# Powered right-arm exoskeleton for confined-space training

## Who needs it and why
A plant's safety-training team rehearses confined-space jobs in virtual reality. Trainees reach, turn valves and lift, but feel no weight. The team will build a worn, powered exoskeleton for the right arm that lets them feel it.

## What it must do
- Render a load of up to 2 kg at the wrist, lifted and held, at any reach.
- Turn every powered joint at 138 deg/s or more, and feel light in free motion.
- Let the wearer move the arm with the power off.
- Let the straight arm go forward to level and 60° out to the side, and the elbow bend through 120°.
- Run a 20-minute session without a tether.

## Fit
- Upper arms of 250 to 290 mm from shoulder joint to elbow.
- Shoulder height adjustable by at least 45 mm.
- No more than 150 mm behind the wearer's back, arm hanging.
- No more than 12 kg in all.

## Safety
- A stop button within the wearer's reach cuts drive power; the computer stays on.
- Mechanical limits on every powered joint, with no gap that can trap a finger.
- Mechanical limits alone should keep the moving structure off head and trunk.
- Drive surfaces below 60 °C.
- Batteries come out for charging without exposing live terminals.

## Conditions
- Indoors, dry, at room temperature; shared by several trainees a day.
- Serviced by the team with hand tools.

## Volume and cost
- Five a year.
- A middle-priced piece of training equipment: spend on feel and safety, not on tooling or appearance.

# The design

## What 2 kg does to a shoulder

The wrist strap sits 453 mm from the shoulder centre, and 487 mm with the upper arm at its longest. The load alone then asks 2 × 9.81 × 0.487 = 9.6 N m. The drives render it by pressing the wrist down, so the arm's own weight, which I estimate at up to 6.1 N m at the first shoulder joint, J1, helps them. J1 then holds 9.6 − 6.1 = 3.5 N m, and in free motion 6.1 N m the other way.

I take a drive rated at 13 N m with a 25 N m peak. That peak pushes the straight arm's wrist with 25 / 0.453 = 55 N, which is the structure's load case. With the elbow bent, the elbow's peak gives 25 / 0.185 = 135 N at the wrist, along the upper arm.

## A drive the wearer can push back

| Option | At this load | Verdict |
|---|---|---|
| Flat servo with 9:1 planetary stage at each joint | Rotor turns at 207 rpm for 138 deg/s; 2.8 N m motor peak | Chosen |
| Small motor with 100:1 reducer | 2,300 rpm; rotor inertia felt (100/9)² = 123 times as strongly, for equal rotors | Heavy in quick reaches, hard to move unpowered |
| Motors on the back, sheathed cables | Friction 0.1 over 360° of bends passes only 53% of the force | Blurs the feel |

One bought actuator, 98 mm across and 49 mm deep, serves all four joints. It has no brake, so the wearer can push the arm round without power. It also sinks after a stop.

## Three axes through one shoulder

If the axes miss the wearer's joint, the cuffs drag on the arm. So J1, J2 and J3 meet at the shoulder centre. J1 lies behind it and points forward. J2 and J3 sit outside it, with their faces 147 mm from the centre.

| Angle between J2 and J3 | Result |
|---|---|
| Under 36° | The cases collide: 2 × atan(49/149.5) |
| 50° | Cases clear; chosen |
| 90° | J3 would lie 21° from the hanging upper arm and mostly twist it |

At 50°, J3 turned by 62° sets the arm square to J2's axis. J2 turned by 39° then points it straight ahead and level. Sideways, J1 adds 47° to the 13° at which the arm hangs.

## Two bent links

Link 1 is a 42 × 10 mm aluminium plate, bent twice, from J1 to J2. The same plate in steel would add about 0.5 kg.

Link 2 is a 63 × 6 mm bent core behind J2 and J3. J1's peak bends it the thin way. Through the nearest two 4.5 mm holes of each case the section modulus is 55.2 × 6² / 6 = 331 mm³, so it sees 76 MPa. 5052-H32 yields at about 190. A printed cover and lid close it round the cables.

## Weight to the hips

A vest alone would hang some 11 kg, or 108 N, on the shoulders and let the arm's moment twist the cloth. Two 20 × 20 × 1.5 mm tubes run down the back to a lumbar plate and hip belt instead. A cross tube, the yoke, slides 55 mm down slots in them to set shoulder height. J1's bracket also slides 16 mm outward. Three hole positions give the belt 24 mm of height.

## An upper arm that changes length

Three 8 mm rods join the shoulder and elbow blocks. They slide from 9 mm longer to 28 mm shorter, and a screw in the collar locks them. A second row of screw holes in the elbow block, 25 mm higher, extends the range. Together the rows cover 240 to 302 mm.

Only the outer two run in bushes. If 25 N m bends just those two, each sees 25,000 / (2 × 50.3) = 249 MPa. That calls for 7075-T6.

At the elbow, J4 sits outside the arm. A hinge pin on its axis joins the cuff bars between J4 and the arm. The cuffs are cut away in front so that they pass at full bend.

J4 stops at 120°. At 135° the forearm's foot would close to 12 mm from the front of the elbow block, and the ratchets of the two cuffs to 7 mm from each other, where ISO 13854 asks for 25 mm for a finger. Even at 120°, a foot that began 55 mm from the axis would leave only 16 mm. It begins at 67 mm, which leaves 67 × sin 120° − 14 × cos 60° − 25 = 26 mm. The forearm cuff sits low enough to keep the ratchets 25.8 mm apart; 7 mm higher, they would come to 21 mm.

Four screws hold the forearm bar to the foot. If 55 N pushes the wrist inward and the lowest screw holds alone, it sees 55 × 118 / 40 = 162 N, or 1.7 MPa round its insert.

## Stops without a finger trap

A post on each case meets the end of an arc in a "dog" on the output. At 38 mm radius the peak presses with 25 / 0.038 = 658 N. On J1, J3 and J4 the arc is a blind groove facing the case across 2.5 mm. On J2 a 7 mm neck runs in a 7.6 mm slot under a 16 mm head.

From the hanging arm, the arcs let J1 turn by 47°, J2 by 40°, J3 by 63° and J4 by 120°, which is what the brief's motions need. Longer arcs would let more combinations reach the vest or head. The short ones cost reach above shoulder height and across the body.

Two 4 mm dowels carry the torque at each output, with 25 / (2 × 0.018) = 694 N each.

## Making five a year

No piece justifies a mould or die.

| Pieces | Material | Process and its demand |
|---|---|---|
| Link 1 plate, link 2 core | 5052-H32 | Laser, bend; drill after bending so the ends lie true |
| Back and lumbar plates, brackets, cuff bars, dogs | 6061-T6 | Laser; drill or ream the fits; mill the dogs' grooves |
| Rails, yoke | 6061-T6 tube | Saw, machine |
| Rods | 7075-T6 | Turn from drawn bar |
| Rod collar | 6061-T6 | Mill; all rod holes in one set-up |
| Hinge pin; stop posts | Stainless 303; 11SMnPb30 | Turn |
| Link 2 cover, blocks, pod, cuffs | PETG | Print, with layers along the main load |
| Link 1 sleeve and lid, rod cap | PLA | Print |
| Backpack | Flame-retardant ABS | Print |
| Vest layers, cuff liners | Fabric, foam | Cut flat, then sew or stick |

Prints that touch a drive are PETG. Metal sleeves take the clamping of the drives' screws through the blocks and the pod's floor.

Actuators, batteries, stop station, ratchets, webbing, belt and all electronics but the control board are bought. That board is made in FR4 to its own layout.

## Power and cables

Two 22.2 V, 4.5 Ah packs in series give 44.4 V. They lie side by side, because stacking them would add about 50 mm of depth. A bulkhead parts them from the switchgear, and their hatch opens by two thumb screws.

The chest button breaks the contactor's coil and leaves the computer on. Power and CAN run as one chain from J1 to J4, with free loops at the joints. One plug parts the arm from the backpack.

## Assembly and service

Build the vest, back plate, rails, belt and backpack first, then fit the yoke and J1. Build the shoulder and elbow on the bench. Bolt the shoulder to J1, slide in the rods, then fit collar and cap. Dowel holes joining two metal plates are reamed with the plates screwed together, so those plates stay a set. Changing the rods' screw row means taking off the upper cuff.

## Check against the brief

- **2 kg lifted:** to be tested; the load's 9.6 N m is under the 25 N m peak.
- **2 kg held:** within the torque rating, but not yet shown to last; the load's 9.6 N m and the arm's 6.1 N m are each under the 13 N m rating, and mostly oppose each other in the drives. They add at J1 when the bent forearm brings the wrist inside its axis, but within the stops' arcs to less than 2 × 9.81 × 0.185 + 6.1 = 9.7 N m. No drive has a fan, and all but J1 sit in printed covers, so the heat of a long hold must be worked out, and cooling added if the drivers would cut the load back.
- **Speed:** J2 is slowest at its rated 138 deg/s, with no margin; to be tested under load. The drives are 48 V types on 44.4 V, so the speed left as the packs run down needs calculating first, and a faster winding if it falls short.
- **Light feel, unpowered motion:** to be tested.
- **Motion:** met; forward to level, 13 + 47 = 60° sideways, elbow 120°.
- **20 minutes:** met by calculation; four drives at 2 A plus about 0.6 A for electronics give 4.5 / 8.6 h = 31 minutes.
- **Upper arm:** met, 240 to 302 mm. Longer arms do not fit.
- **Shoulder height:** met, 55 mm.
- **Depth:** met, 18 + 3 + 20 + 63 + 25 = 129 mm from vest lining to camera front.
- **Mass:** to be tested; 11 kg specified, which is also my estimate, still under 12; weigh the first unit.
- **Stop button:** met; the arm sinks when it is pressed. A normally closed relay must then put a resistor across the drives' supply, so that they brake the fall; its size and its drag on unpowered motion need working out.
- **Joint limits:** drawn on all four joints, but J2's post isn't shown to hold. The 658 N acts 3.6 mm above the case; if the post's 3.1 mm thread relief bent alone, it would see 658 × 3.6 / 2.92 = 811 MPa, far more than 11SMnPb30 bears. The post needs a stronger steel or a wider seat, sized with its preload and the blow of a moving arm.
- **Finger traps:** met at the stops, and by calculation at the elbow, where 26 mm stays open at the foot and 25.8 mm between the ratchets at full bend; measure both on the first unit.
- **Head and trunk:** missed. Each stop bounds one joint alone. With all four at their far ends the wrist strap stands before the face, about 80 mm from the body's middle, 137 mm above the shoulder centre and 172 mm in front of it. The controller must exclude such combinations. Every one still has to be checked against head and vest, and those that reach them need a mechanical limit that a second joint sets.
- **60 °C:** to be tested; the drivers cut their current back.
- **Battery removal:** met with the main switch off; the studs stay covered and the packs' contacts lie in recessed sockets.
- **Hand tools:** met; screws lock the arm's height and length.
- **Shared use:** to be tested. The cuff liners come off for washing, but the vest's lining is sewn in, and upper arms over 277 mm need the upper cuff taken off. The vest still needs a washable cover, and the rods' screws a way in past the cuff.
- **Cost:** not costed; the bought parts and five sets of made ones must be priced, and the team asked for its ceiling, before release.

I also expect the arm to bend by about 13 mm at the wrist in loaded forward reach, before the cloth gives. That needs measuring.

The model that follows still lacks the braking resistor, a J2 post shown to hold and any limit that a second joint sets, and it cannot be released until all three are settled.

design.py (build123d, millimetres) builds the pieces and their assembly, and ends with product, the parts list, where each made piece names the folder of its shop programs. Part 1 of 4:

FILE: design.py
"""Upper-limb work exoskeleton: a four-motor right arm on a vest, a spine and a hip belt."""

import math
from functools import cache

from build123d import *


# Skeleton. The three shoulder axes meet at SHOULDER; angles rise from level, outward.
SHOULDER = Vector(-171, 0, 585)
J2_ANGLE, J3_ANGLE, ARM_ANGLE = 34, -16, 13
HALF_ARC = (J2_ANGLE - J3_ANGLE) / 2
FACE_R = 147  # output faces of J2 and J3 from the shoulder centre
ELBOW_Z, J4_FACE = -268, 97
RISE = 28  # by which the upper arm can be set shorter

# Fasteners
CLEAR = {2.5: 2.9, 3: 3.4, 4: 4.5, 5: 5.5}
PITCH = {2.5: 0.45, 3: 0.5, 4: 0.7, 5: 0.8}
CAP_HEAD = {2.5: (4.5, 2), 3: (5.5, 2.5), 4: (7, 3), 5: (8.5, 4)}  # head, key
BUTTON_HEAD = {3: (5.7, 1.65, 2), 4: (7.6, 2.2, 2.5), 5: (9.5, 2.75, 3)}  # head, height, key
INSERT_L = {2.5: 4, 3: 5, 4: 6, 5: 8}
CLINCH = {4: (7.9, 5.4), 5: (8.7, 6.4)}  # body, shank
LEAD_IN, PRESS, PRINT_PLAY, PRINT_FIT = 0.5, 0.04, 0.5, 0.3
DOWEL_D, DOWEL_TIGHT, DOWEL_SLIP = 4, 3.97, 4.03  # ISO 2338, and its holes

# Actuator, 48 V, 9:1. Its z is 0 on the output face; the socket lies toward +x.
ACT_D, ACT_L, ACT_PROUD, ACT_SPLIT, RATIO = 98, 49, 2.5, 30, 9
OUT_D, OUT_PCD, OUT_DEEP = 45, 28, 9
PILOT_D, PILOT_H = 8, 2
DOWEL_PCD, DOWEL_DEEP, DOWEL_BLIND, DOWEL_LONG = 36, 5, 3.3, 7.5  # depths in the output, a plate and a printed block
FRONT_PCD, FRONT_DEEP = 76, 6
REAR_PCD, REAR_DEEP = 84, 9
SUN_D, PLANET_ORBIT, RING_BORE, RING_D = 6, 13.5, 48, 54
STATOR_BORE, STATOR_D, SLOTS, POLES, ROTOR_D = 60, 81, 36, 42, 88
DRIVER_D, DRIVER_Z = 72, -41
ENCODER_D, ENCODER_H, ENCODER_Z, ENCODER_WAY = 50, 2.5, -13, 1.4
SOCKET_X, PLUG_X, PLUG_Y, PLUG_H, LEAD_H = 22, 10, 26, 12, 8
PLUG_W, PLUG_YS = 12.5, (-PLUG_Y / 4, PLUG_Y / 4)  # the chain comes in by one plug and goes on by the other
AIR_D, AIR_X, VENT_L, VENT_W, VENT_XS = 62, 4, 36, 3, (-18, -11, -4, 3, 10)  # air reaches each driver's cover

# Hard stops: a post on the face of each case runs in a closed arc in a dog on the output, where no finger reaches.
STUD_D, STUD_H, STUD_FLOOR, STUD_BORE, STUD_WELL = 12, 5, 2.5, 4.1, 8
TRACK_W, TRACK_DEEP = 13, 3
HEAD_D, HEAD_H, HEAD_EDGE, HEAD_KEY = 16, 1.3, 0.8, 3  # J2's post reaches through its dog
NECK_D, NECK_H, NECK_SLOT, NECK_THREAD, RELIEF_D, RELIEF_W = 7, 4.9, 7.6, 5.5, 3.1, 1.3
STUD_HOLES = (2, 0, 4, 7)  # the front hole that it takes on J1 to J4
DOG_T, DOG_RIM, DOG_REBATE, DOG_STEP_R, DOG_STEP, J4_DOG_END = 4, 9.5, 27, 29.5, 1.8, -120
# Just enough to bring the arm level in front and 60 degrees out to the side, and to bend the elbow by 120.
J1_RANGE, J2_RANGE, J3_RANGE, J4_RANGE = (0, 47), (0, 40), (0, 63), (0, 120)

# Back frame, seen from behind: x toward the right arm, y up, z out of the back plate.
TORSO_Z, BACK_Y = SHOULDER.Z - 200, 132
J1_AT = (-SHOULDER.X, SHOULDER.Z - TORSO_Z)
RIB_Z, WAIST_Z, FLANK = 48, -125, 145
WEB_W, WEB_T, WING_BAR = 25, 1.5, 7
WING_X = FLANK + WING_BAR / 2
BACK_T, BACK_TOP, BACK_END = 3, 207, -170
BACK_HALF = [(98, BACK_END), (WING_X, WAIST_Z - 21), (WING_X, WAIST_Z + 21), (95, -80), (95, 2), (WING_X, RIB_Z - 21), (WING_X, RIB_Z + 21), (70, 100), (70, BACK_TOP)]
BACK_WINDOW = (0, 88, 46, 200)  # the plate is whole between the packs and the wearer
VEST_SCREWS = [(-88, -156), (88, -156), (-60, 193), (60, 193)]
RAIL_W, RAIL_WALL, RAIL_XS, RAIL_END, RAIL_BOLT_YS, HEAD_PASS = 20, 1.5, (-40, 40), -304, (-160, 80, 197), 11
YOKE_H, YOKE_D, YOKE_WALL, YOKE_Y, YOKE_ENDS = 50, 30, 2, 170, (-55, 118)
YOKE_DROP = 55  # by which J1 and the whole arm can be set lower, into the wearer's shoulder joint
NUT_L, NUT_W, NUT_T, NUT_PITCH = 46, 16, 8, 30
J1_BEHIND = BACK_Y + RAIL_W + YOKE_D - ACT_L  # J1 and the root of link 1 lie behind the plane of the vest's lining
MOUNT_T, MOUNT_R, EAR_R, EAR_AT, EAR_ANGLES = 6, 49, 7, 58, (74, -74)
MOUNT_ARM = [(171, 200), (130, 226), (104, 198), (52, 198), (52, 142), (120, 142), (140, 121), (200, 121), (202, 170)]
MOUNT_NUTS, MOUNT_TRAVEL = [(93, YOKE_Y + side * 14) for side in (-1, 1)], 16
GUARD_H, GUARD_R, SKIRT_R, SKIRT_H, SKIRT_ARC = 15, 52, 61, 36, (-48, 8)
LUMBAR_Y, LUMBAR_W, LUMBAR_H, LUMBAR_T, LUMBAR_STEP = -282, 104, 64, 5, 12
BELT_SCREWS = [(x, y) for y in (-17, 17) for x in (-22, 22)]

# Link 1. Its x runs out from J1 toward J2, y forward.
PLATE_W = 42
PLATE_T, PLATE_BEND, PLATE_CUT = 10, 15, 60
BRACKET_T, BRACKET_NOSE, BRACKET_END = 8, 24, -49
BRACKET_X = FACE_R - DOG_T - BRACKET_T
PLATE_Y, PLATE_X = DOG_T + PLATE_T / 2 - J1_BEHIND, BRACKET_X - PLATE_T / 2
PLATE_PATH = [(-33, PLATE_Y), (PLATE_X - PLATE_CUT, PLATE_Y), (PLATE_X, PLATE_Y + PLATE_CUT), (PLATE_X, -24.5)]
PLATE_CORNER, BRACKET_CORNER = 3, 12
LAP_Y, LAP_PITCH = -36.5, 11
LAP_HOLES = [(LAP_Y + side * LAP_PITCH / 2, z) for side in (1, -1) for z in (-8, 8)]
LAP_DOWELS = [(LAP_Y, z) for z in (-15, 15)]
SLEEVE_W, SLEEVE_CORNER, SLEEVE_EDGE, SLEEVE_BEVEL = 64, 6, 4, 8
SLEEVE = [(55, -115), (65, -104), (107, -50), (119, -22.5), (146, -22.5), (146, -62), (75, -133), (55, -133)]
SLEEVE_SCREWS = [(86, -90), (105, -67)]
CLIP_EYE = 4.8

# Link 2. Its x runs out midway between J2 and J3; sizes are along either axis.
CRADLE_R, CRADLE_BORE, WALL = 54, 99.5, 2.5
WAIST_W, WAIST_AT = 70, -48
COVER_IN, CREASE, SEAM, SEAM_GAP, CROWN, CROWN_CENTRE = 151.5, 185, 204, 0.2, 213, 58
SCALLOP = [(0, 0), (-22, -15), (-35, -42)]  # from the crease: along, across
LUG_W, LUG_END, LUG_CORNER, GROOVE = 26, 61, 7, 0.6
OUTLET_IN, OUTLET_END, OUTLET_TILT, J3_LEAD = 178, 77, 28, (54, -5)
CORE_IN, CORE_T, CORE_W, CORE_R, CORE_MID, CORE_BEND = FACE_R + ACT_L, 6, 63, 48.5, 200, 9
CORE_SCREWS = [(y, z) for y in (-22, 22) for z in (-16, 16)]
WINDOW_X, WINDOW_Y, INLET_X, CABLE_SLIT = PLUG_X + 4, PLUG_Y + 4, 213, 5.2

# Upper arm and forearm. Their x runs outward, y forward, z up the arm.
J3_TILT = ARM_ANGLE - J3_ANGLE
BLOCK_W, BLOCK_IN, BLOCK_OUT, PAD_T = 50, 77, 97, 14
BLOCK_TOP, BLOCK_END, BLOCK_EDGE = -89, -150, 4
GUSSET_TOP, GUSSET_FOOT, THROAT_R, SIDE_SCREW = (101, -75), 97, 4, (111, -83)
ROD_D, ROD_X, ROD_PITCH, ROD_TOP = 8, 88, 14, -50
ROD_END, ROD_STEP = -238, 25  # the rods' ends in the elbow block, and by how much they are drawn out for a tall wearer
ROD_YS = (-ROD_PITCH, 0, ROD_PITCH)
ROD_L, ROD_PASS = ROD_TOP - ROD_END, ROD_D + 0.8
ROD_PIN_Z, ROD_PIN_SINK, ROD_THREAD = -232, 4.4, 10
BUSH_D, BUSH_L, BUSH_PLAY, BUSH_BEAD, LIMITER_D = 10, 12, 0.15, 0.4, 8
BUSH_SEAT = BUSH_L + 0.5
COLLAR_X, COLLAR_Y, COLLAR_H, COLLAR_CORNER = 17, 48, 17, 3
COLLAR_AT = BLOCK_IN + COLLAR_X / 2
COLLAR_ROD = ROD_X - COLLAR_AT
COLLAR_BOLTS, COLLAR_WELL, COLLAR_SINK = [(-4, y) for y in (-ROD_PITCH / 2, ROD_PITCH / 2)], 6, 6.5
CAP_X, CAP_Y, CAP_TOP, CAP_END = 15, 44, -37, -63
DROP = CAP_END - BLOCK_TOP - COLLAR_H  # by which the upper arm can be set longer
ELBOW_TOP, ELBOW_IN = BLOCK_END - RISE, 76
BOSS_ROOT = 8
BAR_W, BAR_T, BAR_EYE, UPPER_BAR_X, BAR_GAP = 16, 5, 24, 54, 1
LOWER_BAR_X = UPPER_BAR_X + BAR_T + BAR_GAP
PIN_D, PIN_HEAD, PIN_HEAD_H, PIN_THREAD, PIN_THREAD_L, PIN_KEY, HINGE_BUSH_D = 10, 20, 4, 8, 16, 5, 12
PIN_TIP, PIN_EDGE = 0.8, 0.3
POD_FLOOR, POD_ROOF, POD_CREASE, POD_TOP = 3, 2.4, 134, 161
POD_BACK, HOOD_L = J4_FACE + ACT_L, 9
POD_LIMITER_D = 6
FOOT_W, FOOT_TOP, FOOT_END, FOOT_CHEEK = 28, -335, -381, 4.5
# Under the pod and back over its top, which is cut back so that a finger has room before the elbow block at full bend
FOOT_SLOPE = [(78, FOOT_END), (134, -346), (134, -334), (142, -334), (POD_BACK, -330), (POD_BACK, -323), (100, -323), (100, -331), (97, FOOT_TOP)]
FOOT_SCREWS = (-341, -350)
FOOT_GRIP = 14  # under the washers of the two screws that go on into the cuff
SHELL_T, LINER_T, SADDLE_H, SADDLE_PITCH = 3, 3, 24, 14
WING_T, WING_TUCK, WING_END = 1.6, 3.5, 147
KEEL_ARC, KEEL_PAD_W = 60, 30
# Both cuffs are centred on the plane of the elbow's axis
UPPER_CUFF, UPPER_R, UPPER_END, UPPER_TOP, UPPER_SLOPE = (3, 0), 48, -209, -113, 17
UPPER_RIM_SLOPE, UPPER_HEEL = 11, 7
FORE_CUFF, FORE_R, FORE_END, FORE_TOP, FORE_SLOPE = (14, 0), 35, -466, -336, 14
UPPER_STRAP_Z, FORE_STRAP_ZS = -190, (-368, -453)
LINER_ARC, UPPER_LINER_H, FORE_LINER_H = 144, 76, 119
BAND_W, BAND_T, RIB_PITCH = 22, 2.4, 4
RATCHET_X, RATCHET_L, RATCHET_W, RATCHET_H = 53, 14, 27, 11
RATCHET_YS, RATCHET_FLOOR, RATCHET_SLOT = (27, 15, 30), 2, 6.2
ANCHOR_BEARING, UPPER_ANCHOR, FORE_ANCHOR, BAND_TAB = -55, 23, 19, 9
CLAMP_L, CLAMP_T, CLAMP_GRIP, CLAMP_SLEEVE_D, SADDLE_HOLE = 16, 3, 2, 5, 6.5
BAND_SCREWS = [(0, -5.5), (0, 5.5)]
# Each band's slack loop: how far it reaches inward, its rear corner
UPPER_LOOP, FORE_LOOP, WRIST_LOOP = (-53, -170, 25, 20), (-39, -84, 25, 18), (-45, -90, 33, 36)
STRAP_PAD_H, STRAP_PAD_L, STRAP_PAD_ARC, STRAP_PAD_T = 36, 45, 55, 2

# Backpack. Its frame is the back's, moved onto the rails.
PACK_W, PACK_H, PACK_D, PACK_Y, PACK_WALL, PACK_CORNER, PACK_LID = 220, 220, 56, -10, 3, 12, 7
PACK_DROP, PACK_SCREWS = 15, [(x, y) for x in RAIL_XS for y in (-128, 30)]
PACK_POSTS, HATCH_POSTS = [(x, y) for x in (-101, 101) for y in (-2, 91)] + [(101, -111)], [(-101, -66), (67, -66)]
PACK_HOLE = 3.8  # for the lid's M3 screws, with room for the shrinkage of lid and tray
BULKHEAD, AIR_SLOT = (74.5, -12.5), (2, 36)  # the corner of the wall between packs and switchgear; the vents
BAY_L, BAY_W, BAY_H, BAY_X, BAY_YS = 143.5, 50, 40, -20, (-92, -39)
CELL_L, CELL_W, CELL_H, CELL_PLUG_Z, SENSE_PLUG_Z = 140, 43, 50, 37, 25
XT60, SENSE_PLUG = (8, 16, 12), (7, 10, 8)
USB_A, USB_C = ((12, 4.5, 9), (16, 8, 30)), ((8.3, 2.5, 6.5), (11, 6, 20))  # shell and body of USB type A and type C plugs
FOAM_L, FOAM_H, FOAM_T, FOAM_FITTED = 40, 30, 5, 3.5
CELL_X = BAY_X + FOAM_FITTED / 2
POST_D, POST_H = 14, 9  # the posts under the lid, and those under the boards
COMPUTER_AT, COMPUTER_HOLES = (-50, 64), [(x, y) for x in (-39, 19) for y in (-24.5, 24.5)]
BOARD_AT, BOARD_W, BOARD_H, BOARD_T, BOARD_CORNER = (51, 62), 76, 52, 1.6, 3
BOARD_HOLES = [(x, y) for x in (-33.5, 33.5) for y in (-21.5, 21.5)]
BOARD_PLUGS = {"supply": (-22, -20), "packs": (-10, -20), "coil": (2, -20), "bus": (21, -20), "stop": (-22, 20), "CAN": (-8, 20), "serial": (21, 20)}
BOARD_LAMP, PIPE_D, PIPE_L = (5, 21.5), 3, 50
CONVERTER_AT, CONVERTER_HOLES = (-48, 11), [(-35, 0), (35, 0)]
CONTACTOR_AT, CONTACTOR_HOLES = (52, 10), [(-27, 0), (27, 0)]
RETURN_AT, RETURN_HOLES = (6, 11), [(0, -14), (0, 14)]
FUSE_AT, FUSE_HOLES = (93, -75), [(0, -22), (0, 22)]
SWITCH_AT, SWITCH_D, SWITCH_HOLES = (-28, 23), 14, [(-12, 0), (12, 0)]
BUS_GLAND, STOP_GLAND = (40, 36), (10, 42)
BUS_PLUG, BUS_PLUG_L, BUS_INLET = (225, 127, 9), 48, -35
CAMERA_Y, CAMERA_HOLES = 68, [(-22.5, 0), (22.5, 0)]

# Vest, about the middle of the chest
CHEST_Y, CHEST_R, CLOTH_T, FLAP_T, BINDING = -98, 500, 1.5, 2, 8
CHEST_PAD_T, BACK_PAD_T, CLOTH_HOLE, HEAD_WELL = 20, 15, 6, 17
CHEST_T, VEST_BACK_T = CHEST_PAD_T + 2 * CLOTH_T, BACK_PAD_T + 2 * CLOTH_T
FRONT = [(129, -202), (142, -172), (142, 68), (133, 112), (122, 138), (124, 164)]
REAR = [(126, -190), (132, -160), (132, 70), (120, 125), (120, 221), (74, 221), (58, 214)]  # all but the neckline
SLOT_PITCH, SLOT_ROW, SLOT_ROWS, SLOT_Z = 38, 29, 5, 18
PAD_THICK = 12
PAD_PATH = [(105, -77, 163, 68, 0, 0), (107, -69, 184, 72, 42, 6), (110, -40, 203, 68, 70, 12), (108, 10, 214, 60, 82, 14), (100, 56, 219, 52, 86, 10), (95, 89, 219, 47, 98, 4), (94, 113, 213, 46, 105, 0)]  # x, y, z, width, lean, roll
BUCKLE_TOP, WAIST_END, RIB_END, TAB_BULGE = 10, 131, 134, 145
ADJUSTER_W, ADJUSTER_L = 31, 42
EYE_BAR, GRIP_BAR, ADJUSTER_BAR_T = (16, 21), (1, 6.5), 2  # from and to, along an adjuster
FLANK_Y, SIDE_TAIL, REAR_LOCK_AT = -15, 110, (-88, 188)
SIDE_LOOP, SIDE_LOOP_Y = [(-137, -58), (-147, -63), (-154, -92), (-154, -147), (-148, -155), (-137, -157)], -64
SIDE_LAP = 16
WAIST_RIVETS = [(57, 20), (57, -20), (118, 31), (118, -31)]
CHEST_RIVETS = [(94, 9), (94, -15), (63, -14)]
STOP_AT, STOP_W, STOP_BASE, STOP_LID, STOP_SCREWS = (8, 17), 68, 34, 18, 51
STOP_PLATE_W, STOP_PLATE_T, STOP_STROKE, STOP_HOLES = 56, 3, 4, [(0, -19), (0, 19)]

# Hip belt, about the middle of its strap
BELT_Z = TORSO_Z + LUMBAR_Y
BELT_HALF, BELT_FRONT, BELT_CORNER, BELT_FLARE, BELT_T = 170, -113, 108, 0.12, 14
BELT_END, BELT_TOP, BELT_SLOPE = -42, 55, 7
STRAP_W, STRAP_T = 50, 4
BELT_BACK = BACK_Y - LUMBAR_T - STRAP_T
PIPING_ZS, LOOP_XS, LOOP_W = (31, -37), (-70, 54), 27

ON_FLOOR = (Align.CENTER, Align.CENTER, Align.MIN)
HANGING = (Align.CENTER, Align.CENTER, Align.MAX)


def sin(degrees):
    return math.sin(math.radians(degrees))


def cos(degrees):
    return math.cos(math.radians(degrees))


def at(origin, z=(0, 0, 1), x=None):
    return Plane(origin, x_dir=x, z_dir=z).location


def ray(angle):
    """The way out from the shoulder centre, in the frontal plane."""
    return Vector(-cos(angle), 0, sin(angle))


def circle_of(pcd, count, start=0):
    return [(pcd / 2 * cos(start + 360 * k / count), pcd / 2 * sin(start + 360 * k / count)) for k in range(count)]


def on(seat, points, z=0, turned=False):
    """Places on a seat's face, or turned over to look the other way."""
    return [seat * Pos(x, y, z) * Rot(180 * turned, 0, 0) for x, y in points]


LINK1 = at(SHOULDER, ray(J2_ANGLE + 90), ray(J2_ANGLE))
LINK2 = at(SHOULDER, ray(J2_ANGLE - HALF_ARC + 90), ray(J2_ANGLE - HALF_ARC))
ARM = at(SHOULDER, ray(ARM_ANGLE + 90), ray(ARM_ANGLE))
BACK = at((0, BACK_Y, TORSO_Z), (0, 1, 0), (-1, 0, 0))
PACK, MOUNT = BACK * Pos(0, -PACK_DROP, RAIL_W), BACK * Pos(0, 0, RAIL_W + YOKE_D)
VEST, BELT = Pos(0, 0, TORSO_Z), Pos(0, 0, BELT_Z)

OUT_HOLES = circle_of(OUT_PCD, 3)
DOWEL_HOLES = circle_of(DOWEL_PCD, 2, 90)
FRONT_HOLES = circle_of(FRONT_PCD, 10)
REAR_HOLES = circle_of(REAR_PCD, 6, 30)
LID_HOLES = REAR_HOLES[1::3]
CASE_HOLES = [p for p in REAR_HOLES if p not in LID_HOLES]

# Seats of the actuators, each in the frame of the link that it is bolted to
J1_CASE = at((*J1_AT, -ACT_L), (0, 0, -1), (0, -1, 0))
J1_OUT = at((0, -J1_BEHIND, 0), (0, 1, 0), (1, 0, 0))
J2_OUT = at((FACE_R, 0, 0), (-1, 0, 0), (0, 0, 1))
J2_CASE = Rot(0, -HALF_ARC, 0) * J2_OUT
J3_CASE = Rot(0, HALF_ARC, 0) * J2_OUT * Rot(0, 0, 180)
J3_OUT = Rot(0, J3_TILT, 0) * J2_OUT
J4_CASE = at((J4_FACE, 0, ELBOW_Z), (-1, 0, 0), (0, 0, 1))
J4_OUT = J4_CASE * Rot(0, 0, 180)
J2_PLAN = Plane(Rot(0, -HALF_ARC, 0) * at((0, 0, 0), (1, 0, 0), (0, 0, 1)))
J2_SIDE = Plane(Rot(0, -HALF_ARC, 0) * Plane.XZ.location)
J3_SIDE = Plane(Rot(0, HALF_ARC, 0) * Plane.XZ.location)
OUTLET = J3_SIDE.location * at((CORE_IN - 5, -OUTLET_END, 0), (-sin(OUTLET_TILT), -cos(OUTLET_TILT), 0), (cos(OUTLET_TILT), -sin(OUTLET_TILT), 0))
INWARD, OUTWARD = (-1, 0, 0), (1, 0, 0)

# Where each post lies on its output, at both ends of the range. The x of J1's case points down.
STUD_BEARINGS = [k * 360 / len(FRONT_HOLES) for k in STUD_HOLES]
J1_TRACK = sorted(STUD_BEARINGS[0] + J2_ANGLE - 270 + angle for angle in J1_RANGE)
J2_TRACK = sorted(STUD_BEARINGS[1] - angle for angle in J2_RANGE)
J3_TRACK = sorted(STUD_BEARINGS[2] - 180 + angle for angle in J3_RANGE)
J4_TRACK = sorted(STUD_BEARINGS[3] - 180 - angle for angle in J4_RANGE)


def bore(places, d, depth):
    """Flat-bottomed holes, down the z of each place."""
    with Locations(*places):
        Cylinder(d / 2, depth, align=HANGING, mode=Mode.SUBTRACT)


def mouth(places, d):
    """A lead-in round the mouth of a bore."""
    with Locations(*places):
        Cone(d / 2, d / 2 + LEAD_IN, LEAD_IN, align=HANGING, mode=Mode.SUBTRACT)


def boss(places, d, height):
    with Locations(*places):
        Cylinder(d / 2, height, align=HANGING)


def insert_holes(places, d):
    bore(places, d + 1, INSERT_L[d] + 3)


def turned(points, plane=Plane.XZ):
    """A half section through the axis, to be revolved."""
    with BuildSketch(plane) as section:
        Polygon(*points, align=None)
    return section.sketch


def outline(points, radius=0, plane=Plane.XY):
    with BuildSketch(plane) as shape:
        Polygon(*points, align=None)
        if radius:
            fillet(shape.vertices(), radius)
    return shape.sketch


def bent(points, thickness, radius, plane=Plane.XY):
    """The section of a strip that is bent along its middle line, with an inside radius."""
    with BuildSketch(plane) as section:
        with BuildLine():
            FilletPolyline(*points, radius=radius + thickness / 2)
        trace(line_width=thickness)
    return section.sketch


def both_sides(half):
    return [*half, *((-x, z) for x, z in reversed(half))]


def shifted(origin, points):
    return [(origin[0] + x, origin[1] + y) for x, y in points]


# Standard parts


def hex_socket(top, key, depth):
    with BuildSketch(Plane.XY.offset(top)) as socket:
        RegularPolygon(key / 2, 6, major_radius=False)
    extrude(socket.sketch, -depth, mode=Mode.SUBTRACT)


@cache
def make_cap_screw(d, length):
    head, key = CAP_HEAD[d]
    with BuildPart() as screw:
        revolve(turned([(0, -length), (0.38 * d, -length), (d / 2, 0.12 * d - length), (d / 2, 0), (head / 2, 0), (head / 2, 0.9 * d), (head / 2 - 0.08 * d, d), (0, d)]))
        hex_socket(d, key, 0.55 * d)
    return screw.part


@cache
def make_button_screw(d, length):
    head, height, key = BUTTON_HEAD[d]
    with BuildPart() as screw:
        with BuildSketch(Plane.XZ):
            with BuildLine():
                Polyline((0.4 * d, height), (0, height), (0, -length), (0.38 * d, -length), (d / 2, 0.12 * d - length), (d / 2, 0), (head / 2, 0), (head / 2, 0.15 * height))
                RadiusArc((0.4 * d, height), (head / 2, 0.15 * height), head / 2)
            make_face()
        revolve()
        hex_socket(height, key, 0.6 * height)
    return screw.part


@cache
def make_ring(bore_d, outside, height, align=ON_FLOOR):
    """A washer, bush, tube, bearing or insert."""
    with BuildPart() as ring:
        Cylinder(outside / 2, height, align=align)
        Hole(bore_d / 2)
    return ring.part


@cache
def make_dowel(length):
    with BuildPart() as dowel:
        Cylinder(DOWEL_D / 2, length, align=ON_FLOOR)
        chamfer(dowel.edges().filter_by(GeomType.CIRCLE), 0.4)
    return dowel.part


@cache
def make_thumb_screw():
    with BuildPart() as screw:
        revolve(turned([(0, -12), (1.5, -12), (2, -11.5), (2, 0), (4, 0), (4, 6), (8, 6), (8, 9), (7.5, 9.5), (0, 9.5)]))
    return screw.part


def make_insert(d):
    return make_ring(d, d + 1, INSERT_L[d], HANGING)


@cache
def make_clinch_nut(d):
    body, shank = CLINCH[d]
    with BuildPart() as nut:
        revolve(turned([(d / 2, -0.9), (shank / 2, -0.9), (shank / 2, 0), (body / 2, 0), (body / 2, 2), (d / 2, 2)]))
    return nut.part


@cache
def make_thin_nut(d, flats, height):
    with BuildPart() as nut:
        with BuildSketch():
            RegularPolygon(flats / 2, 6, major_radius=False)
        extrude(amount=height)
        revolve(turned([(d / 2, 0), (flats / 2, 0), (0.58 * flats, 0.18 * height), (0.58 * flats, 0.82 * height), (flats / 2, height), (d / 2, height)]), mode=Mode.INTERSECT)
    return nut.part


def make_lock_nut():
    with BuildPart() as nut:
        add(make_thin_nut(8, 13, 6.8))
        revolve(turned([(4, 6.8), (6.1, 6.8), (5.2, 9.2), (4, 9.2)]))
    return nut.part


def make_gland():
    with BuildPart() as gland:
        revolve(turned([(3.25, -8), (6, -8), (6, 5.5), (8.35, 5.5), (8.35, 16), (6, 22), (3.25, 22)]))
        with BuildSketch():
            RegularPolygon(7.5, 6, major_radius=False)
            Circle(6, mode=Mode.SUBTRACT)
        extrude(amount=3.5)
    return gland.part


def make_hinge_bush():
    with BuildPart() as bush:
        Cylinder(9, BAR_GAP, align=ON_FLOOR)
        Cylinder((HINGE_BUSH_D + PRESS) / 2, BAR_GAP + BAR_T, align=ON_FLOOR)
        Hole(PIN_D / 2)
    return bush.part


@cache
def make_rod_bush():
    bore_r, r, middle = (ROD_D + BUSH_PLAY) / 2, BUSH_D / 2, -BUSH_L / 2
    with BuildPart() as bush:
        revolve(turned([(bore_r, 0), (r, 0), (r, middle + 1), (r + BUSH_BEAD, middle + 1), (r + BUSH_BEAD, middle + 0.5), (r, middle - 1), (r, -BUSH_L), (bore_r, -BUSH_L)]))
        Box(BUSH_D, 2.6, BUSH_L, align=(Align.MIN, Align.CENTER, Align.MAX), mode=Mode.SUBTRACT)
    return bush.part


def make_wall_grommet(cable_d, hole_d, wall):
    bore_r, r = cable_d / 2 + 0.05, hole_d / 2
    with BuildPart() as grommet:
        revolve(turned([(bore_r, -wall - 1), (r, -wall - 1), (r + 0.7, -wall), (r, -wall), (r, 0), (r + 1.4, 0), (r + 1.4, 1.2), (bore_r, 1.2)]))
    return grommet.part


def make_grommet():
    with BuildPart() as grommet:
        revolve(turned([(2.55, -5), (3.8, -5), (4.25, -4), (4.25, 0), (6, 0), (6, 4), (4.5, 8), (2.55, 8)]))
    return grommet.part


def make_cable_tie():
    """Draws the split grommet shut on its cable."""
    with BuildPart() as tie:
        with BuildSketch():
            Circle(7)
            with Locations((7, 3)):
                Rectangle(4, 4)
            Circle(6, mode=Mode.SUBTRACT)
        extrude(amount=2.5)
        extrude(outline([(8.5, 0), (24, 9), (23, 11), (8.5, 2.5)], 0, Plane.XZ.offset(-3)), 0.5, both=True)
    return tie.part


# The bought actuator, part by part


def make_actuator_case():
    r, front = ACT_D / 2, -ACT_PROUD
    with BuildPart() as case:
        revolve(turned([(29, front), (r - 1, front), (r, front - 1), (r, -ACT_SPLIT), (r - 3, -ACT_SPLIT), (r - 3, -9), (STATOR_BORE / 2 + 2, -9), (STATOR_BORE / 2 + 2, -10.5), (STATOR_BORE / 2, -10.5), (STATOR_BORE / 2, -24), (RING_D / 2, -24), (RING_D / 2, -10), (29, -10)]))
        with BuildSketch(Plane.XY.offset(front)):
            Circle(r - 4)
            Circle(32, mode=Mode.SUBTRACT)
            with PolarLocations(FRONT_PCD / 2, len(FRONT_HOLES)):
                Circle(5, mode=Mode.SUBTRACT)
                Rectangle(16, 2, rotation=30, mode=Mode.SUBTRACT)
        extrude(amount=-1, mode=Mode.SUBTRACT)
        bore(on(Pos(), FRONT_HOLES, front), 4, FRONT_DEEP)
        # the way of the output encoder's lead
        with Locations((STATOR_BORE / 2, 0, -9)):
            Box(8, ENCODER_WAY, 3.5, align=HANGING, mode=Mode.SUBTRACT)
    return case.part


def make_actuator_back():
    """Carries the rotor's rear bearing and the driver"""
    r, room = ACT_D / 2, DRIVER_D / 2
    with BuildPart() as back:
        revolve(turned([(6.5, -31), (r - 3, -31), (r - 3, -ACT_SPLIT), (r, -ACT_SPLIT), (r, 1 - ACT_L), (r - 1, -ACT_L), (room + 1, -ACT_L), (room + 1, 1.5 - ACT_L), (room, 1.5 - ACT_L), (room, DRIVER_Z + 1.6), (room - 2, DRIVER_Z + 1.6), (room - 2, -33), (9, -33), (9, -36), (6.5, -36)]))
        bore(on(Pos(), REAR_HOLES, -ACT_L, True), 4, REAR_DEEP)
        with Locations((room + 3, 0, -31)):
            Box(13.6, ENCODER_WAY, 6, align=HANGING, mode=Mode.SUBTRACT)
    return back.part


def make_actuator_lid():
    with BuildPart() as lid:
        with BuildSketch(Plane.XY.offset(-ACT_L)):
            Circle(DRIVER_D / 2 + 1)
            with Locations((SOCKET_X, 0)):
                Rectangle(PLUG_X, PLUG_Y, mode=Mode.SUBTRACT)
        extrude(amount=1.5)
    return lid.part


def make_actuator_driver():
    """Six FETs, the controller, two keyed sockets, and the encoder under the rotor's magnet"""
    with BuildPart() as driver:
        with Locations((0, 0, DRIVER_Z)):
            Cylinder(DRIVER_D / 2, 1.6, align=ON_FLOOR)
            Box(5, 4.4, 2.6, align=ON_FLOOR)
            Box(10, 10, 1.5, align=HANGING)
            with PolarLocations(25, 6, 105, 180):
                Box(6, 5, 1, align=HANGING)
        with Locations((SOCKET_X, 0, DRIVER_Z)):
            Box(PLUG_X, PLUG_Y, ACT_L + DRIVER_Z, align=HANGING)
        for y in PLUG_YS:
            extrude(Pos(SOCKET_X, y, -ACT_L) * plug_key(PLUG_X, PLUG_W), 6, dir=(0, 0, 1), mode=Mode.SUBTRACT)
    return driver.part


def make_output_encoder():
    """Reads the coded ring on the output, and so gives the joint's own angle as soon as it has power"""
    inner, outer = ENCODER_D / 2 + 0.5, RING_D / 2
    with BuildPart() as head:
        revolve(turned([(inner, 0), (outer, 0), (outer, ENCODER_H), (inner, ENCODER_H)], Plane.XZ.rotated((0, 0, -15))), revolution_arc=30)
    return head.part


def make_actuator_stator():
    with BuildPart() as stator:
        with BuildSketch(Plane.XY.offset(-23)):
            Circle(STATOR_D / 2)
            Circle(STATOR_BORE / 2, mode=Mode.SUBTRACT)
            with PolarLocations(STATOR_D / 2 - 3, SLOTS):
                Rectangle(9, 1.2, mode=Mode.SUBTRACT)
        extrude(amount=12)
    return stator.part


def make_actuator_rotor():
    """The bell with its magnets, and the shaft with the sun on its nose"""
    r, sun = ROTOR_D / 2, SUN_D / 2 - 0.02
    with BuildPart() as rotor:
        revolve(turned([(0, -8.5), (sun, -8.5), (sun, -24.5), (7, -24.5), (7, -26.5), (r - 2, -26.5), (r - 2, -11), (r, -11), (r, -28.5), (4, -28.5), (4, -31), (sun, -31), (sun, -37.5), (0, -37.5)]))
        with BuildSketch(Plane.XY.offset(-23)):
            with PolarLocations(r - 2.2, POLES):
                Rectangle(1.6, 5)
        extrude(amount=12)
    return rotor.part


def make_actuator_output():
    """The planet carrier, whose face is the output flange."""
    r, pilot = OUT_D / 2, PILOT_D / 2 - 0.05
    with BuildPart() as output:
        revolve(turned([(0, PILOT_H), (pilot - LEAD_IN, PILOT_H), (pilot, PILOT_H - LEAD_IN), (pilot, 0), (r - 0.5, 0), (r, -0.5), (r, -10), (r + 1, -10), (r + 1, -13), (6.5, -13), (6.5, -8), (0, -8)]))
        boss(on(Pos(), circle_of(2 * PLANET_ORBIT, 3, 60), -13), 6, 10)
        bore(on(Pos(), OUT_HOLES), 5, OUT_DEEP)
        bore(on(Pos(), DOWEL_HOLES), DOWEL_SLIP, DOWEL_DEEP + 1)
    return output.part


def plug_key(body_x, body_y, over=0):
    x, y = (body_x - 3 + over) / 2, (body_y - 3 + over) / 2
    return outline([(-x, -y), (x - 2, -y), (x, 2 - y), (x, y - 2), (x - 2, y), (-x, y)])


def make_motor_plug():
    with BuildPart() as plug:
        Box(PLUG_X, PLUG_W, PLUG_H, align=HANGING)
        fillet(plug.edges().filter_by(Axis.Z), 1.5)
        extrude(plug_key(PLUG_X, PLUG_W, PRESS), 5.5, dir=(0, 0, 1))
    return plug.part


def vents(case):
    """Slots in the lid behind an actuator"""
    with BuildSketch(Plane(case).offset(-ACT_L)) as slots:
        with Locations(*((x, 0) for x in VENT_XS)):
            SlotOverall(VENT_L, VENT_W, rotation=90)
    extrude(slots.sketch, -2 * PLUG_H, mode=Mode.SUBTRACT)


# Hard stops


def make_stop_post():
    with BuildPart() as post:
        Cylinder(STUD_D / 2, STUD_H, align=ON_FLOOR)
        chamfer(post.edges().group_by(Axis.Z)[-1], PIN_EDGE)
        bore([Pos(0, 0, STUD_H)], STUD_BORE, STUD_H)
        bore([Pos(0, 0, STUD_H)], STUD_WELL, STUD_H - STUD_FLOOR)
    return post.part


def make_j2_post():
    """Its neck runs in a slot too narrow for a finger, and its head covers the slot's end before they meet."""
    top, neck, head = NECK_H + HEAD_H, NECK_D / 2, HEAD_D / 2
    with BuildPart() as post:
        revolve(turned([(0, -NECK_THREAD), (2 - LEAD_IN, -NECK_THREAD), (2, LEAD_IN - NECK_THREAD), (2, -RELIEF_W), (RELIEF_D / 2, -RELIEF_W), (RELIEF_D / 2, 0), (neck, 0), (neck, NECK_H), (head, NECK_H), (head, top - HEAD_EDGE), (head - HEAD_EDGE, top), (0, top)]))
        hex_socket(top, HEAD_KEY, HEAD_KEY)
        bore([Pos(0, 0, top)], HEAD_KEY, HEAD_KEY + 1)
    return post.part


def track_ends(bearings, play):
    """The centres of a track's round ends, when the post is to meet them at two bearings."""
    shy = math.degrees(play / FRONT_PCD)
    return bearings[0] + shy, bearings[1] - shy


def track(bearings, width, post_d):
    first, last = track_ends(bearings, width - post_d)
    with BuildSketch() as slot:
        with BuildLine():
            middle = CenterArc((0, 0), FRONT_PCD / 2, first, last - first)
        SlotArc(middle, width)
    return slot.sketch


def dog_blank(first, last):
    """Lies between an output and its link, 2.5 off the case: a hub, and a sector that covers the post's whole way"""
    with BuildPart() as dog:
        with BuildSketch():
            with BuildLine():
                rim = CenterArc((0, 0), FRONT_PCD / 2, first, last - first)
                Polyline(rim @ 1, (0, 0), rim @ 0)
            make_face()
            offset(amount=DOG_RIM)
            Circle(OUT_D / 2)
        extrude(amount=DOG_T)
        bore(on(Pos(), OUT_HOLES, DOG_T), CLEAR[5], DOG_T)
        bore(on(Pos(), DOWEL_HOLES, DOG_T), DOWEL_TIGHT, DOG_T)
        bore([Pos(0, 0, DOG_T)], PILOT_D, DOG_T)
        mouth([Rot(180, 0, 0)], PILOT_D)
    return dog.part


def make_dog(bearings, first=None):
    """The post runs in a blind groove, which is open only toward the case."""
    with BuildPart() as dog:
        add(dog_blank(first or bearings[0], bearings[1]))
        extrude(track(bearings, TRACK_W, STUD_D), TRACK_DEEP, dir=(0, 0, 1), mode=Mode.SUBTRACT)
    return dog.part


def make_j1_dog():
    return make_dog(J1_TRACK)


def make_j2_dog():
    """Stepped down under the post's head, which so passes beneath the bracket."""
    with BuildPart() as dog:
        add(dog_blank(*J2_TRACK))
        extrude(track(J2_TRACK, NECK_SLOT, NECK_D), DOG_T, dir=(0, 0, 1), mode=Mode.SUBTRACT)
        with BuildSketch(Plane.XY.offset(DOG_T)):
            Circle(ACT_D / 2)
            Circle(DOG_STEP_R, mode=Mode.SUBTRACT)
        extrude(amount=-DOG_STEP, mode=Mode.SUBTRACT)
    return dog.part


def make_j3_dog():
    return make_dog(J3_TRACK)


def make_j4_dog():
    """Its rim runs on round the front, so that the pod's foot passes no edge."""
    return make_dog(J4_TRACK, J4_DOG_END)


# Link 1

LAP_SEATS, LAP_DOWEL_SEATS = ([at((BRACKET_X - PLATE_T, y, z), INWARD) for y, z in holes] for holes in (LAP_HOLES, LAP_DOWELS))
BRACKET_TAPS, BRACKET_DOWELS = ([(z, y) for y, z in holes] for holes in (LAP_HOLES, LAP_DOWELS))
SLEEVE_SEATS = on(Pos(), SLEEVE_SCREWS, PLATE_W / 2)


def make_link1_plate():
    with BuildPart() as plate:
        extrude(bent(PLATE_PATH, PLATE_T, PLATE_BEND), PLATE_W / 2, both=True)
        fillet(plate.edges().filter_by(Axis.Y).group_by(Axis.X)[0], PLATE_CORNER)
        bore(on(J1_OUT, OUT_HOLES, DOG_T + PLATE_T), CLEAR[5], PLATE_T)
        bore(LAP_SEATS, CLEAR[4], PLATE_T)
        bore(LAP_DOWEL_SEATS, DOWEL_SLIP, PLATE_T)
        bore(on(J1_OUT, DOWEL_HOLES, DOG_T, True), DOWEL_SLIP, DOWEL_BLIND)
    return plate.part


def make_j2_bracket():
    """Lies on the dog of J2, so that the post runs under it."""
    with BuildPart() as bracket:
        with BuildSketch() as plan:
            with Locations((0, BRACKET_END)):
                Rectangle(PLATE_W, BRACKET_NOSE - BRACKET_END, align=(Align.CENTER, Align.MIN))
            fillet(plan.vertices().group_by(Axis.Y)[-1], BRACKET_CORNER)
        extrude(amount=BRACKET_T)
        bore(on(Pos(), OUT_HOLES, BRACKET_T), CLEAR[5], BRACKET_T)
        bore(on(Pos(), BRACKET_TAPS, BRACKET_T), 4, BRACKET_T)
        bore(on(Pos(), BRACKET_DOWELS, BRACKET_T), DOWEL_TIGHT, BRACKET_T)
        bore(on(Pos(), DOWEL_HOLES, 0, True), DOWEL_SLIP, DOWEL_BLIND)
    return bracket.part


def trim_sleeve(side):
    """Bevels both ends of the sleeve's upper or lower face, and clears the way of J2's post and dog."""
    z = side * (SLEEVE_W / 2 - SLEEVE_BEVEL)
    split(bisect_by=Plane((min(x for x, _ in SLEEVE), 0, z), z_dir=(1, 0, -side)))
    split(bisect_by=Plane((0, max(y for _, y in SLEEVE), z), z_dir=(0, -1, -side)))
    bore([J2_OUT * Pos(0, 0, DOG_T + PRINT_PLAY)], FRONT_PCD + 2 * (DOG_RIM + PRINT_PLAY), DOG_T)


def make_link1_sleeve():
    with BuildPart() as sleeve:
        extrude(outline(SLEEVE, SLEEVE_CORNER, Plane.XY.offset(-SLEEVE_W / 2)), (SLEEVE_W + PLATE_W) / 2, dir=(0, 0, 1))
        fillet(sleeve.edges().group_by(Axis.Z)[0], SLEEVE_EDGE)
        extrude(bent([*PLATE_PATH[:-1], (PLATE_X, 0)], PLATE_T + 2 * PRINT_PLAY, PLATE_BEND - PRINT_PLAY), PLATE_W / 2, both=True, mode=Mode.SUBTRACT)
        # room for the lap joint and its screw heads
        with BuildSketch():
            with Locations((BRACKET_X, BRACKET_END - PRINT_PLAY)):
                Rectangle(BRACKET_T + PRINT_PLAY, -BRACKET_END, align=Align.MIN)
            with Locations((PLATE_X, LAP_Y)):
                Rectangle(PLATE_T / 2 + 4.5, 19, align=(Align.MAX, Align.CENTER))
        extrude(amount=PLATE_W / 2, both=True, mode=Mode.SUBTRACT)
        trim_sleeve(-1)
        insert_holes(SLEEVE_SEATS, 3)
    return sleeve.part


def make_sleeve_lid():
    with BuildPart() as lid:
        extrude(outline(SLEEVE, SLEEVE_CORNER, Plane.XY.offset(PLATE_W / 2)), (SLEEVE_W - PLATE_W) / 2, dir=(0, 0, 1))
        fillet(lid.edges().group_by(Axis.Z)[-1], SLEEVE_EDGE)
        trim_sleeve(1)
        bore(on(Pos(), SLEEVE_SCREWS, SLEEVE_W / 2), CLEAR[3], SLEEVE_W / 2)
        bore(on(Pos(), SLEEVE_SCREWS, SLEEVE_W / 2), 6.5, (SLEEVE_W - PLATE_W) / 2 - 5)
    return lid.part


CLIP_SEATS = [at((x, y, -SLEEVE_W / 2), (0, 0, -1), (1, 0.9, 0)) for x, y in ((74, -114), (130, -57))]


def make_cable_clip():
    with BuildPart() as clip:
        Box(10, 16, 2, align=ON_FLOOR)
        with BuildSketch(Plane.YZ):
            with Locations((0, CLIP_EYE)):
                SlotOverall(15, 9)
                SlotOverall(12, 6, mode=Mode.SUBTRACT)
        extrude(amount=2.5, both=True)
    return clip.part


# Link 2

CORE_SEATS = [at((CORE_MID, y, z), OUTWARD) for y, z in CORE_SCREWS]
CORE_CLIP = at((CORE_MID + CORE_T, -18, 0), OUTWARD, (0, 1, 0))
CORE_FOLD = ((CORE_IN + CORE_T / 2) - (CORE_MID + CORE_T / 2) * cos(HALF_ARC)) / sin(HALF_ARC)
CORE_HALF = [((CORE_IN + CORE_T / 2) * cos(HALF_ARC), (CORE_IN + CORE_T / 2) * sin(HALF_ARC)), (CORE_MID + CORE_T / 2, CORE_FOLD)]
CORE_PATH = [*CORE_HALF, *((x, -z) for x, z in reversed(CORE_HALF))]


def cradle_plan(plane, waist, waist_at, tail, inset=0):
    """A cradle along its axis: a ring that runs into a waist toward -x, with a lug over the plug."""
    r, half = CRADLE_R - inset, waist / 2 - inset
    touch = math.degrees(math.atan2(half, waist_at) - math.acos(r / math.hypot(waist_at, half)))
    side = [(r * cos(touch), r * sin(touch)), (waist_at, half), (tail, half)]
    with BuildSketch(plane) as plan:
        Circle(r)
        Polygon(*side, *((x, -y) for x, y in reversed(side)), align=None)
        RectangleRounded(LUG_END - inset, LUG_W - 2 * inset, LUG_CORNER - inset, align=(Align.MIN, Align.CENTER))
    return plan.sketch


def scallop(plane, crease):
    """What a cradle leaves bare of its actuator, from the side."""
    curve = [(crease + along, across) for along, across in SCALLOP]
    with BuildSketch(plane) as cut:
        with BuildLine():
            ThreePointArc(*curve)
            Polyline(curve[2], (crease - 45, curve[2][1]), (crease - 45, 80), (crease, 80), curve[0])
        make_face()
    return cut.sketch


def crown(r):
    """Link 2 from the front: flat at r behind each actuator, and one arc between them."""
    end = (r * cos(HALF_ARC) - 90 * sin(HALF_ARC), r * sin(HALF_ARC) + 90 * cos(HALF_ARC))
    with BuildSketch(Plane.XZ) as side:
        Polygon((0, 0), (end[0], -end[1]), (r / cos(HALF_ARC), 0), end, align=None)
        fillet(side.vertices().sort_by(Axis.X)[-1], r - CROWN_CENTRE)
    return side.sketch

@cache
def link2_body(top, inset=0, start=COVER_IN):
    with BuildPart() as body:
        extrude(cradle_plan(J2_PLAN.offset(start), WAIST_W, WAIST_AT, -120, inset), 80, dir=J2_PLAN.z_dir)
        split(bisect_by=Plane.XY)
        mirror(about=Plane.XY)
        extrude(crown(top), 2 * CRADLE_R, both=True, mode=Mode.INTERSECT)
    return body.part


def make_link2_cover():
    with BuildPart() as cover:
        add(link2_body(SEAM))
        add(link2_body(CROWN, WALL, CORE_IN), mode=Mode.SUBTRACT)
        # the waist is hollow between the two cradles
        with BuildSketch(J2_PLAN.offset(COVER_IN + WALL)) as hollow:
            Rectangle(120, WAIST_W - 2 * WALL, align=(Align.MAX, Align.CENTER))
            Circle(CRADLE_BORE / 2 + WALL, mode=Mode.SUBTRACT)
            fillet(hollow.vertices(), 2)
        with BuildPart(mode=Mode.SUBTRACT):
            extrude(hollow.sketch, 80, dir=J2_PLAN.z_dir)
            split(bisect_by=Plane.XY)
            mirror(about=Plane.XY)
        with BuildPart():
            boss(CORE_SEATS, 10, CORE_MID - COVER_IN)
            # each boss runs out into its side wall
            with Locations(*((CORE_MID, y + math.copysign(6, y), z) for y, z in CORE_SCREWS)):
                Box(CORE_MID - COVER_IN, 12, 10, align=(Align.MAX, Align.CENTER, Align.CENTER))
            add(link2_body(SEAM, 1, COVER_IN + 1), mode=Mode.INTERSECT)
        bare = scallop(J2_SIDE, CREASE)
        extrude(bare, 2 * CRADLE_R, both=True, mode=Mode.SUBTRACT)
        extrude(bare.mirror(Plane.XY), 2 * CRADLE_R, both=True, mode=Mode.SUBTRACT)
        bore([J2_CASE, J3_CASE], CRADLE_BORE, ACT_L)
        insert_holes(CORE_SEATS, 3)
        # the outlet of the elbow's cable
        lip = (SEAM - CORE_IN + 5) * sin(OUTLET_TILT) / cos(OUTLET_TILT)
        nose = [(OUTLET_IN, -CRADLE_R - 4), (CREASE + 1, -CRADLE_R - 4), (CREASE + 1, 1 - LUG_END), (SEAM, 1 - LUG_END), (SEAM, -OUTLET_END - lip), (OUTLET_IN, lip - OUTLET_END)]
        extrude(outline(nose, 0, J3_SIDE), LUG_W / 2 - 3, both=True)
        bore([OUTLET], 8, 24)
        # the cable is laid in through a slit, with its plugs on
        with Locations(OUTLET):
            Box(SEAM - OUTLET_IN, CABLE_SLIT, 24, align=(Align.MIN, Align.CENTER, Align.MAX), mode=Mode.SUBTRACT)
        # thin leads of J2 and J3 loop through the lugs
        bore(on(J2_CASE, [(LUG_END - 6, 0)], FACE_R - CREASE) + on(J3_CASE, [J3_LEAD], FACE_R - CREASE), 5, CORE_IN - CREASE + 1)
    return cover.part


def make_link2_lid():
    seats = [place for case in (J2_CASE, J3_CASE) for place in on(case, LID_HOLES, FACE_R - CROWN, True)]
    with BuildPart() as lid:
        add(link2_body(CROWN))
        backs = [lid.faces().filter_by(Plane(case)).sort_by(Axis(case))[0] for case in (J2_CASE, J3_CASE)]
        arch = lid.faces().filter_by(GeomType.CYLINDER).sort_by(Axis.X)[-1]
        edges = [edge for face in (*backs, arch) for edge in face.edges()]
        chamfer([edge for edge in edges if edges.count(edge) == 1], 1.5)
        add(link2_body(CROWN - WALL, WALL, COVER_IN - 1), mode=Mode.SUBTRACT)
        extrude(crown(SEAM + SEAM_GAP), 2 * CRADLE_R, both=True, mode=Mode.SUBTRACT)
        # a seam runs across it at each end of the waist
        with BuildPart(mode=Mode.SUBTRACT):
            with Locations(*(case * Pos(WAIST_AT - GROOVE, 0, -ACT_L) for case in (J2_CASE, J3_CASE))):
                Box(GROOVE, 2 * CRADLE_R, CROWN - CORE_IN, align=HANGING)
            add(link2_body(CROWN - GROOVE, GROOVE), mode=Mode.SUBTRACT)
        boss([place * Pos(0, 0, -1.5) for place in seats], 12, CROWN - CORE_IN - CORE_T - 1.5)
        bore(seats, CLEAR[4], CROWN - CORE_IN)
        vents(J2_CASE)
        vents(J3_CASE)
        # the harness comes in from behind
        with Locations((INLET_X - 0.5, -WAIST_W / 2, 0)):
            Box(8, 10, 16, mode=Mode.SUBTRACT)
    return lid.part


def make_link2_core():
    with BuildPart() as core:
        extrude(bent(CORE_PATH, CORE_T, CORE_BEND, Plane.XZ), CORE_W / 2, both=True)
        for case in (J2_CASE, J3_CASE):
            boss([case * Pos(0, 0, -ACT_L)], 2 * CORE_R, CORE_T)
            bore(on(case, REAR_HOLES, -ACT_L), CLEAR[4], CORE_T)
            bore([case * Pos(AIR_X, 0, -ACT_L)], AIR_D, CORE_T)
        bore([place * Pos(0, 0, CORE_T) for place in CORE_SEATS], CLEAR[3], CORE_T)
    return core.part


# Upper arm

BUSH_SEATS = [at((ROD_X, y, z), (0, 0, way)) for y in ROD_YS[::2] for z, way in ((BLOCK_TOP, 1), (BLOCK_END, -1))]
ROD_PLACES = [(ROD_X, y) for y in ROD_YS]
ROD_PIN_SEATS = [at((ELBOW_IN + ROD_PIN_SINK, y, ROD_PIN_Z), INWARD) for y in ROD_YS]
ROD_CROSS = at((-ROD_D / 2, 0, ROD_PIN_Z - ROD_END), INWARD)
COLLAR_SCREW = at((COLLAR_ROD, COLLAR_Y / 2, COLLAR_H / 2), (0, 1, 0))
COLLAR_SEAT = Pos(COLLAR_AT, 0, BLOCK_TOP)
SIDE_SEAT = at((SIDE_SCREW[0], BLOCK_W / 2, SIDE_SCREW[1]), (0, 1, 0))
SHOULDER_INSERTS = [*on(COLLAR_SEAT, COLLAR_BOLTS), SIDE_SEAT]
UPPER_SCREW_ZS = (UPPER_STRAP_Z - SADDLE_PITCH / 2, UPPER_STRAP_Z + SADDLE_PITCH / 2)
UPPER_INSERTS = [at((UPPER_BAR_X + BAR_T, 0, z), INWARD) for z in UPPER_SCREW_ZS]
UPPER_SEATS = [at((UPPER_BAR_X - 3, 0, z), INWARD) for z in UPPER_SCREW_ZS]
RATCHET_SEATS = [at((RATCHET_X, y, z), (0, 1, 0), OUTWARD) for y, z in zip(RATCHET_YS, (UPPER_STRAP_Z, *FORE_STRAP_ZS))]
# Each band leaves its anchor on a tangent of the shell, behind the bar
ANCHOR_RUNS = (UPPER_ANCHOR, FORE_ANCHOR, FORE_ANCHOR)
ANCHOR_SEATS = [Pos(*centre, seat.position.Z) * Rot(0, 0, ANCHOR_BEARING) * at((r, run, 0), OUTWARD, (0, 1, 0)) for centre, r, run, seat in zip((UPPER_CUFF, FORE_CUFF, FORE_CUFF), (UPPER_R, FORE_R, FORE_R), ANCHOR_RUNS, RATCHET_SEATS)]
SADDLE_INSERTS = [on(anchor, BAND_SCREWS) + on(seat, BAND_SCREWS) for anchor, seat in zip(ANCHOR_SEATS, RATCHET_SEATS)]


def dog_seat(output):
    """The holes of the dowels and crush sleeves, where a block lies on its dog"""
    bore(on(output, DOWEL_HOLES, DOG_T, True), DOWEL_SLIP, DOWEL_LONG)
    bore(on(output, OUT_HOLES, DOG_T + PAD_T), LIMITER_D, PAD_T)


def make_shoulder_block():
    def pad(along, across):
        return (along * cos(J3_TILT) + across * sin(J3_TILT), across * cos(J3_TILT) - along * sin(J3_TILT))

    inner = FACE_R - DOG_T - PAD_T
    heel = (BLOCK_OUT - FACE_R * cos(J3_TILT)) / sin(J3_TILT)
    throat = (BLOCK_TOP + inner * sin(J3_TILT)) / cos(J3_TILT)
    side = [pad(FACE_R - DOG_T, 0), pad(inner, 0), pad(inner, throat), (BLOCK_IN, BLOCK_TOP), (BLOCK_IN, BLOCK_END), (BLOCK_OUT, BLOCK_END), pad(FACE_R, heel)]
    side += [pad(FACE_R, -DOG_REBATE - 2 * DOG_T), pad(FACE_R - DOG_T, -DOG_REBATE)]
    with BuildPart() as block:
        extrude(outline(side, 0, Plane.XZ), BLOCK_W / 2, both=True)
        boss([J3_OUT * Pos(0, 0, DOG_T + PAD_T)], BLOCK_W, PAD_T)
        fillet([e for e in block.edges() if not e.geom_type == GeomType.LINE or abs(e.center().Y) > 1], BLOCK_EDGE)
        # a gusset with a round root fills the throat
        with BuildSketch(Plane.XZ) as gusset:
            Polygon(pad(inner + 1, -13), GUSSET_TOP, (GUSSET_FOOT, BLOCK_TOP), (ROD_X, BLOCK_TOP), pad(inner + 1, throat - 3), align=None)
            fillet(gusset.vertices().sort_by_distance((GUSSET_FOOT, BLOCK_TOP))[0], THROAT_R)
        extrude(amount=BLOCK_W / 2 - BLOCK_EDGE - PRINT_PLAY, both=True)
        dog_seat(J3_OUT)
        insert_holes(SHOULDER_INSERTS, 3)
        bore(on(Pos(), ROD_PLACES, BLOCK_TOP), ROD_PASS, BLOCK_TOP - BLOCK_END)
        bore(BUSH_SEATS, BUSH_D, BUSH_SEAT)
        mouth(BUSH_SEATS, BUSH_D)
        # grooves for the beads of the bushes
        bore([seat * Pos(0, 0, 1.2 - BUSH_L / 2) for seat in BUSH_SEATS], BUSH_D + 2 * BUSH_BEAD + PRINT_PLAY, 2.6)
    return block.part


def make_rod():
    with BuildPart() as rod:
        Cylinder(ROD_D / 2, ROD_L, align=ON_FLOOR)
        chamfer(rod.edges().filter_by(GeomType.CIRCLE), LEAD_IN)
        bore([Pos(0, 0, ROD_L)], 4, ROD_THREAD)
        bore([Pos(0, 0, ROD_L)], 3.3, ROD_THREAD + 3)
        bore([ROD_CROSS], 4, ROD_D)
    return rod.part


def make_rod_collar():
    """Bolted to the shoulder block. Its screw bears on the front rod, and so locks the arm's length both ways."""
    with BuildPart() as collar:
        with BuildSketch():
            RectangleRounded(COLLAR_X, COLLAR_Y, COLLAR_CORNER)
        extrude(amount=COLLAR_H)
        holes = on(Pos(), [(COLLAR_ROD, y) for y in ROD_YS], COLLAR_H)
        bore(holes, ROD_D + 0.1, COLLAR_H)
        mouth(holes, ROD_D + 0.1)
        bore([COLLAR_SCREW], 4, COLLAR_Y / 2 - ROD_PITCH)
        bore(on(Pos(), COLLAR_BOLTS, COLLAR_H), CLEAR[3], COLLAR_H)
        bore(on(Pos(), COLLAR_BOLTS, COLLAR_H), COLLAR_WELL, COLLAR_SINK)
    return collar.part


def make_rod_cap():
    with BuildPart() as cap:
        with Locations((ROD_X, 0, CAP_END)):
            Box(CAP_X, CAP_Y, CAP_TOP - CAP_END, align=ON_FLOOR)
        fillet(cap.edges().filter_by(Axis.Z), 3)
        chamfer(cap.edges().group_by(Axis.Z)[-1], 2)
        bore(on(Pos(), ROD_PLACES, CAP_END, True), ROD_D + PRINT_PLAY, ROD_TOP - CAP_END)
        mouth(on(Pos(), ROD_PLACES, CAP_END, True), ROD_D + PRINT_PLAY)
        bore(on(Pos(), ROD_PLACES, CAP_TOP), CLEAR[4], CAP_TOP - ROD_TOP)
        bore(on(Pos(), ROD_PLACES, CAP_TOP), 7.6, 5)
    return cap.part
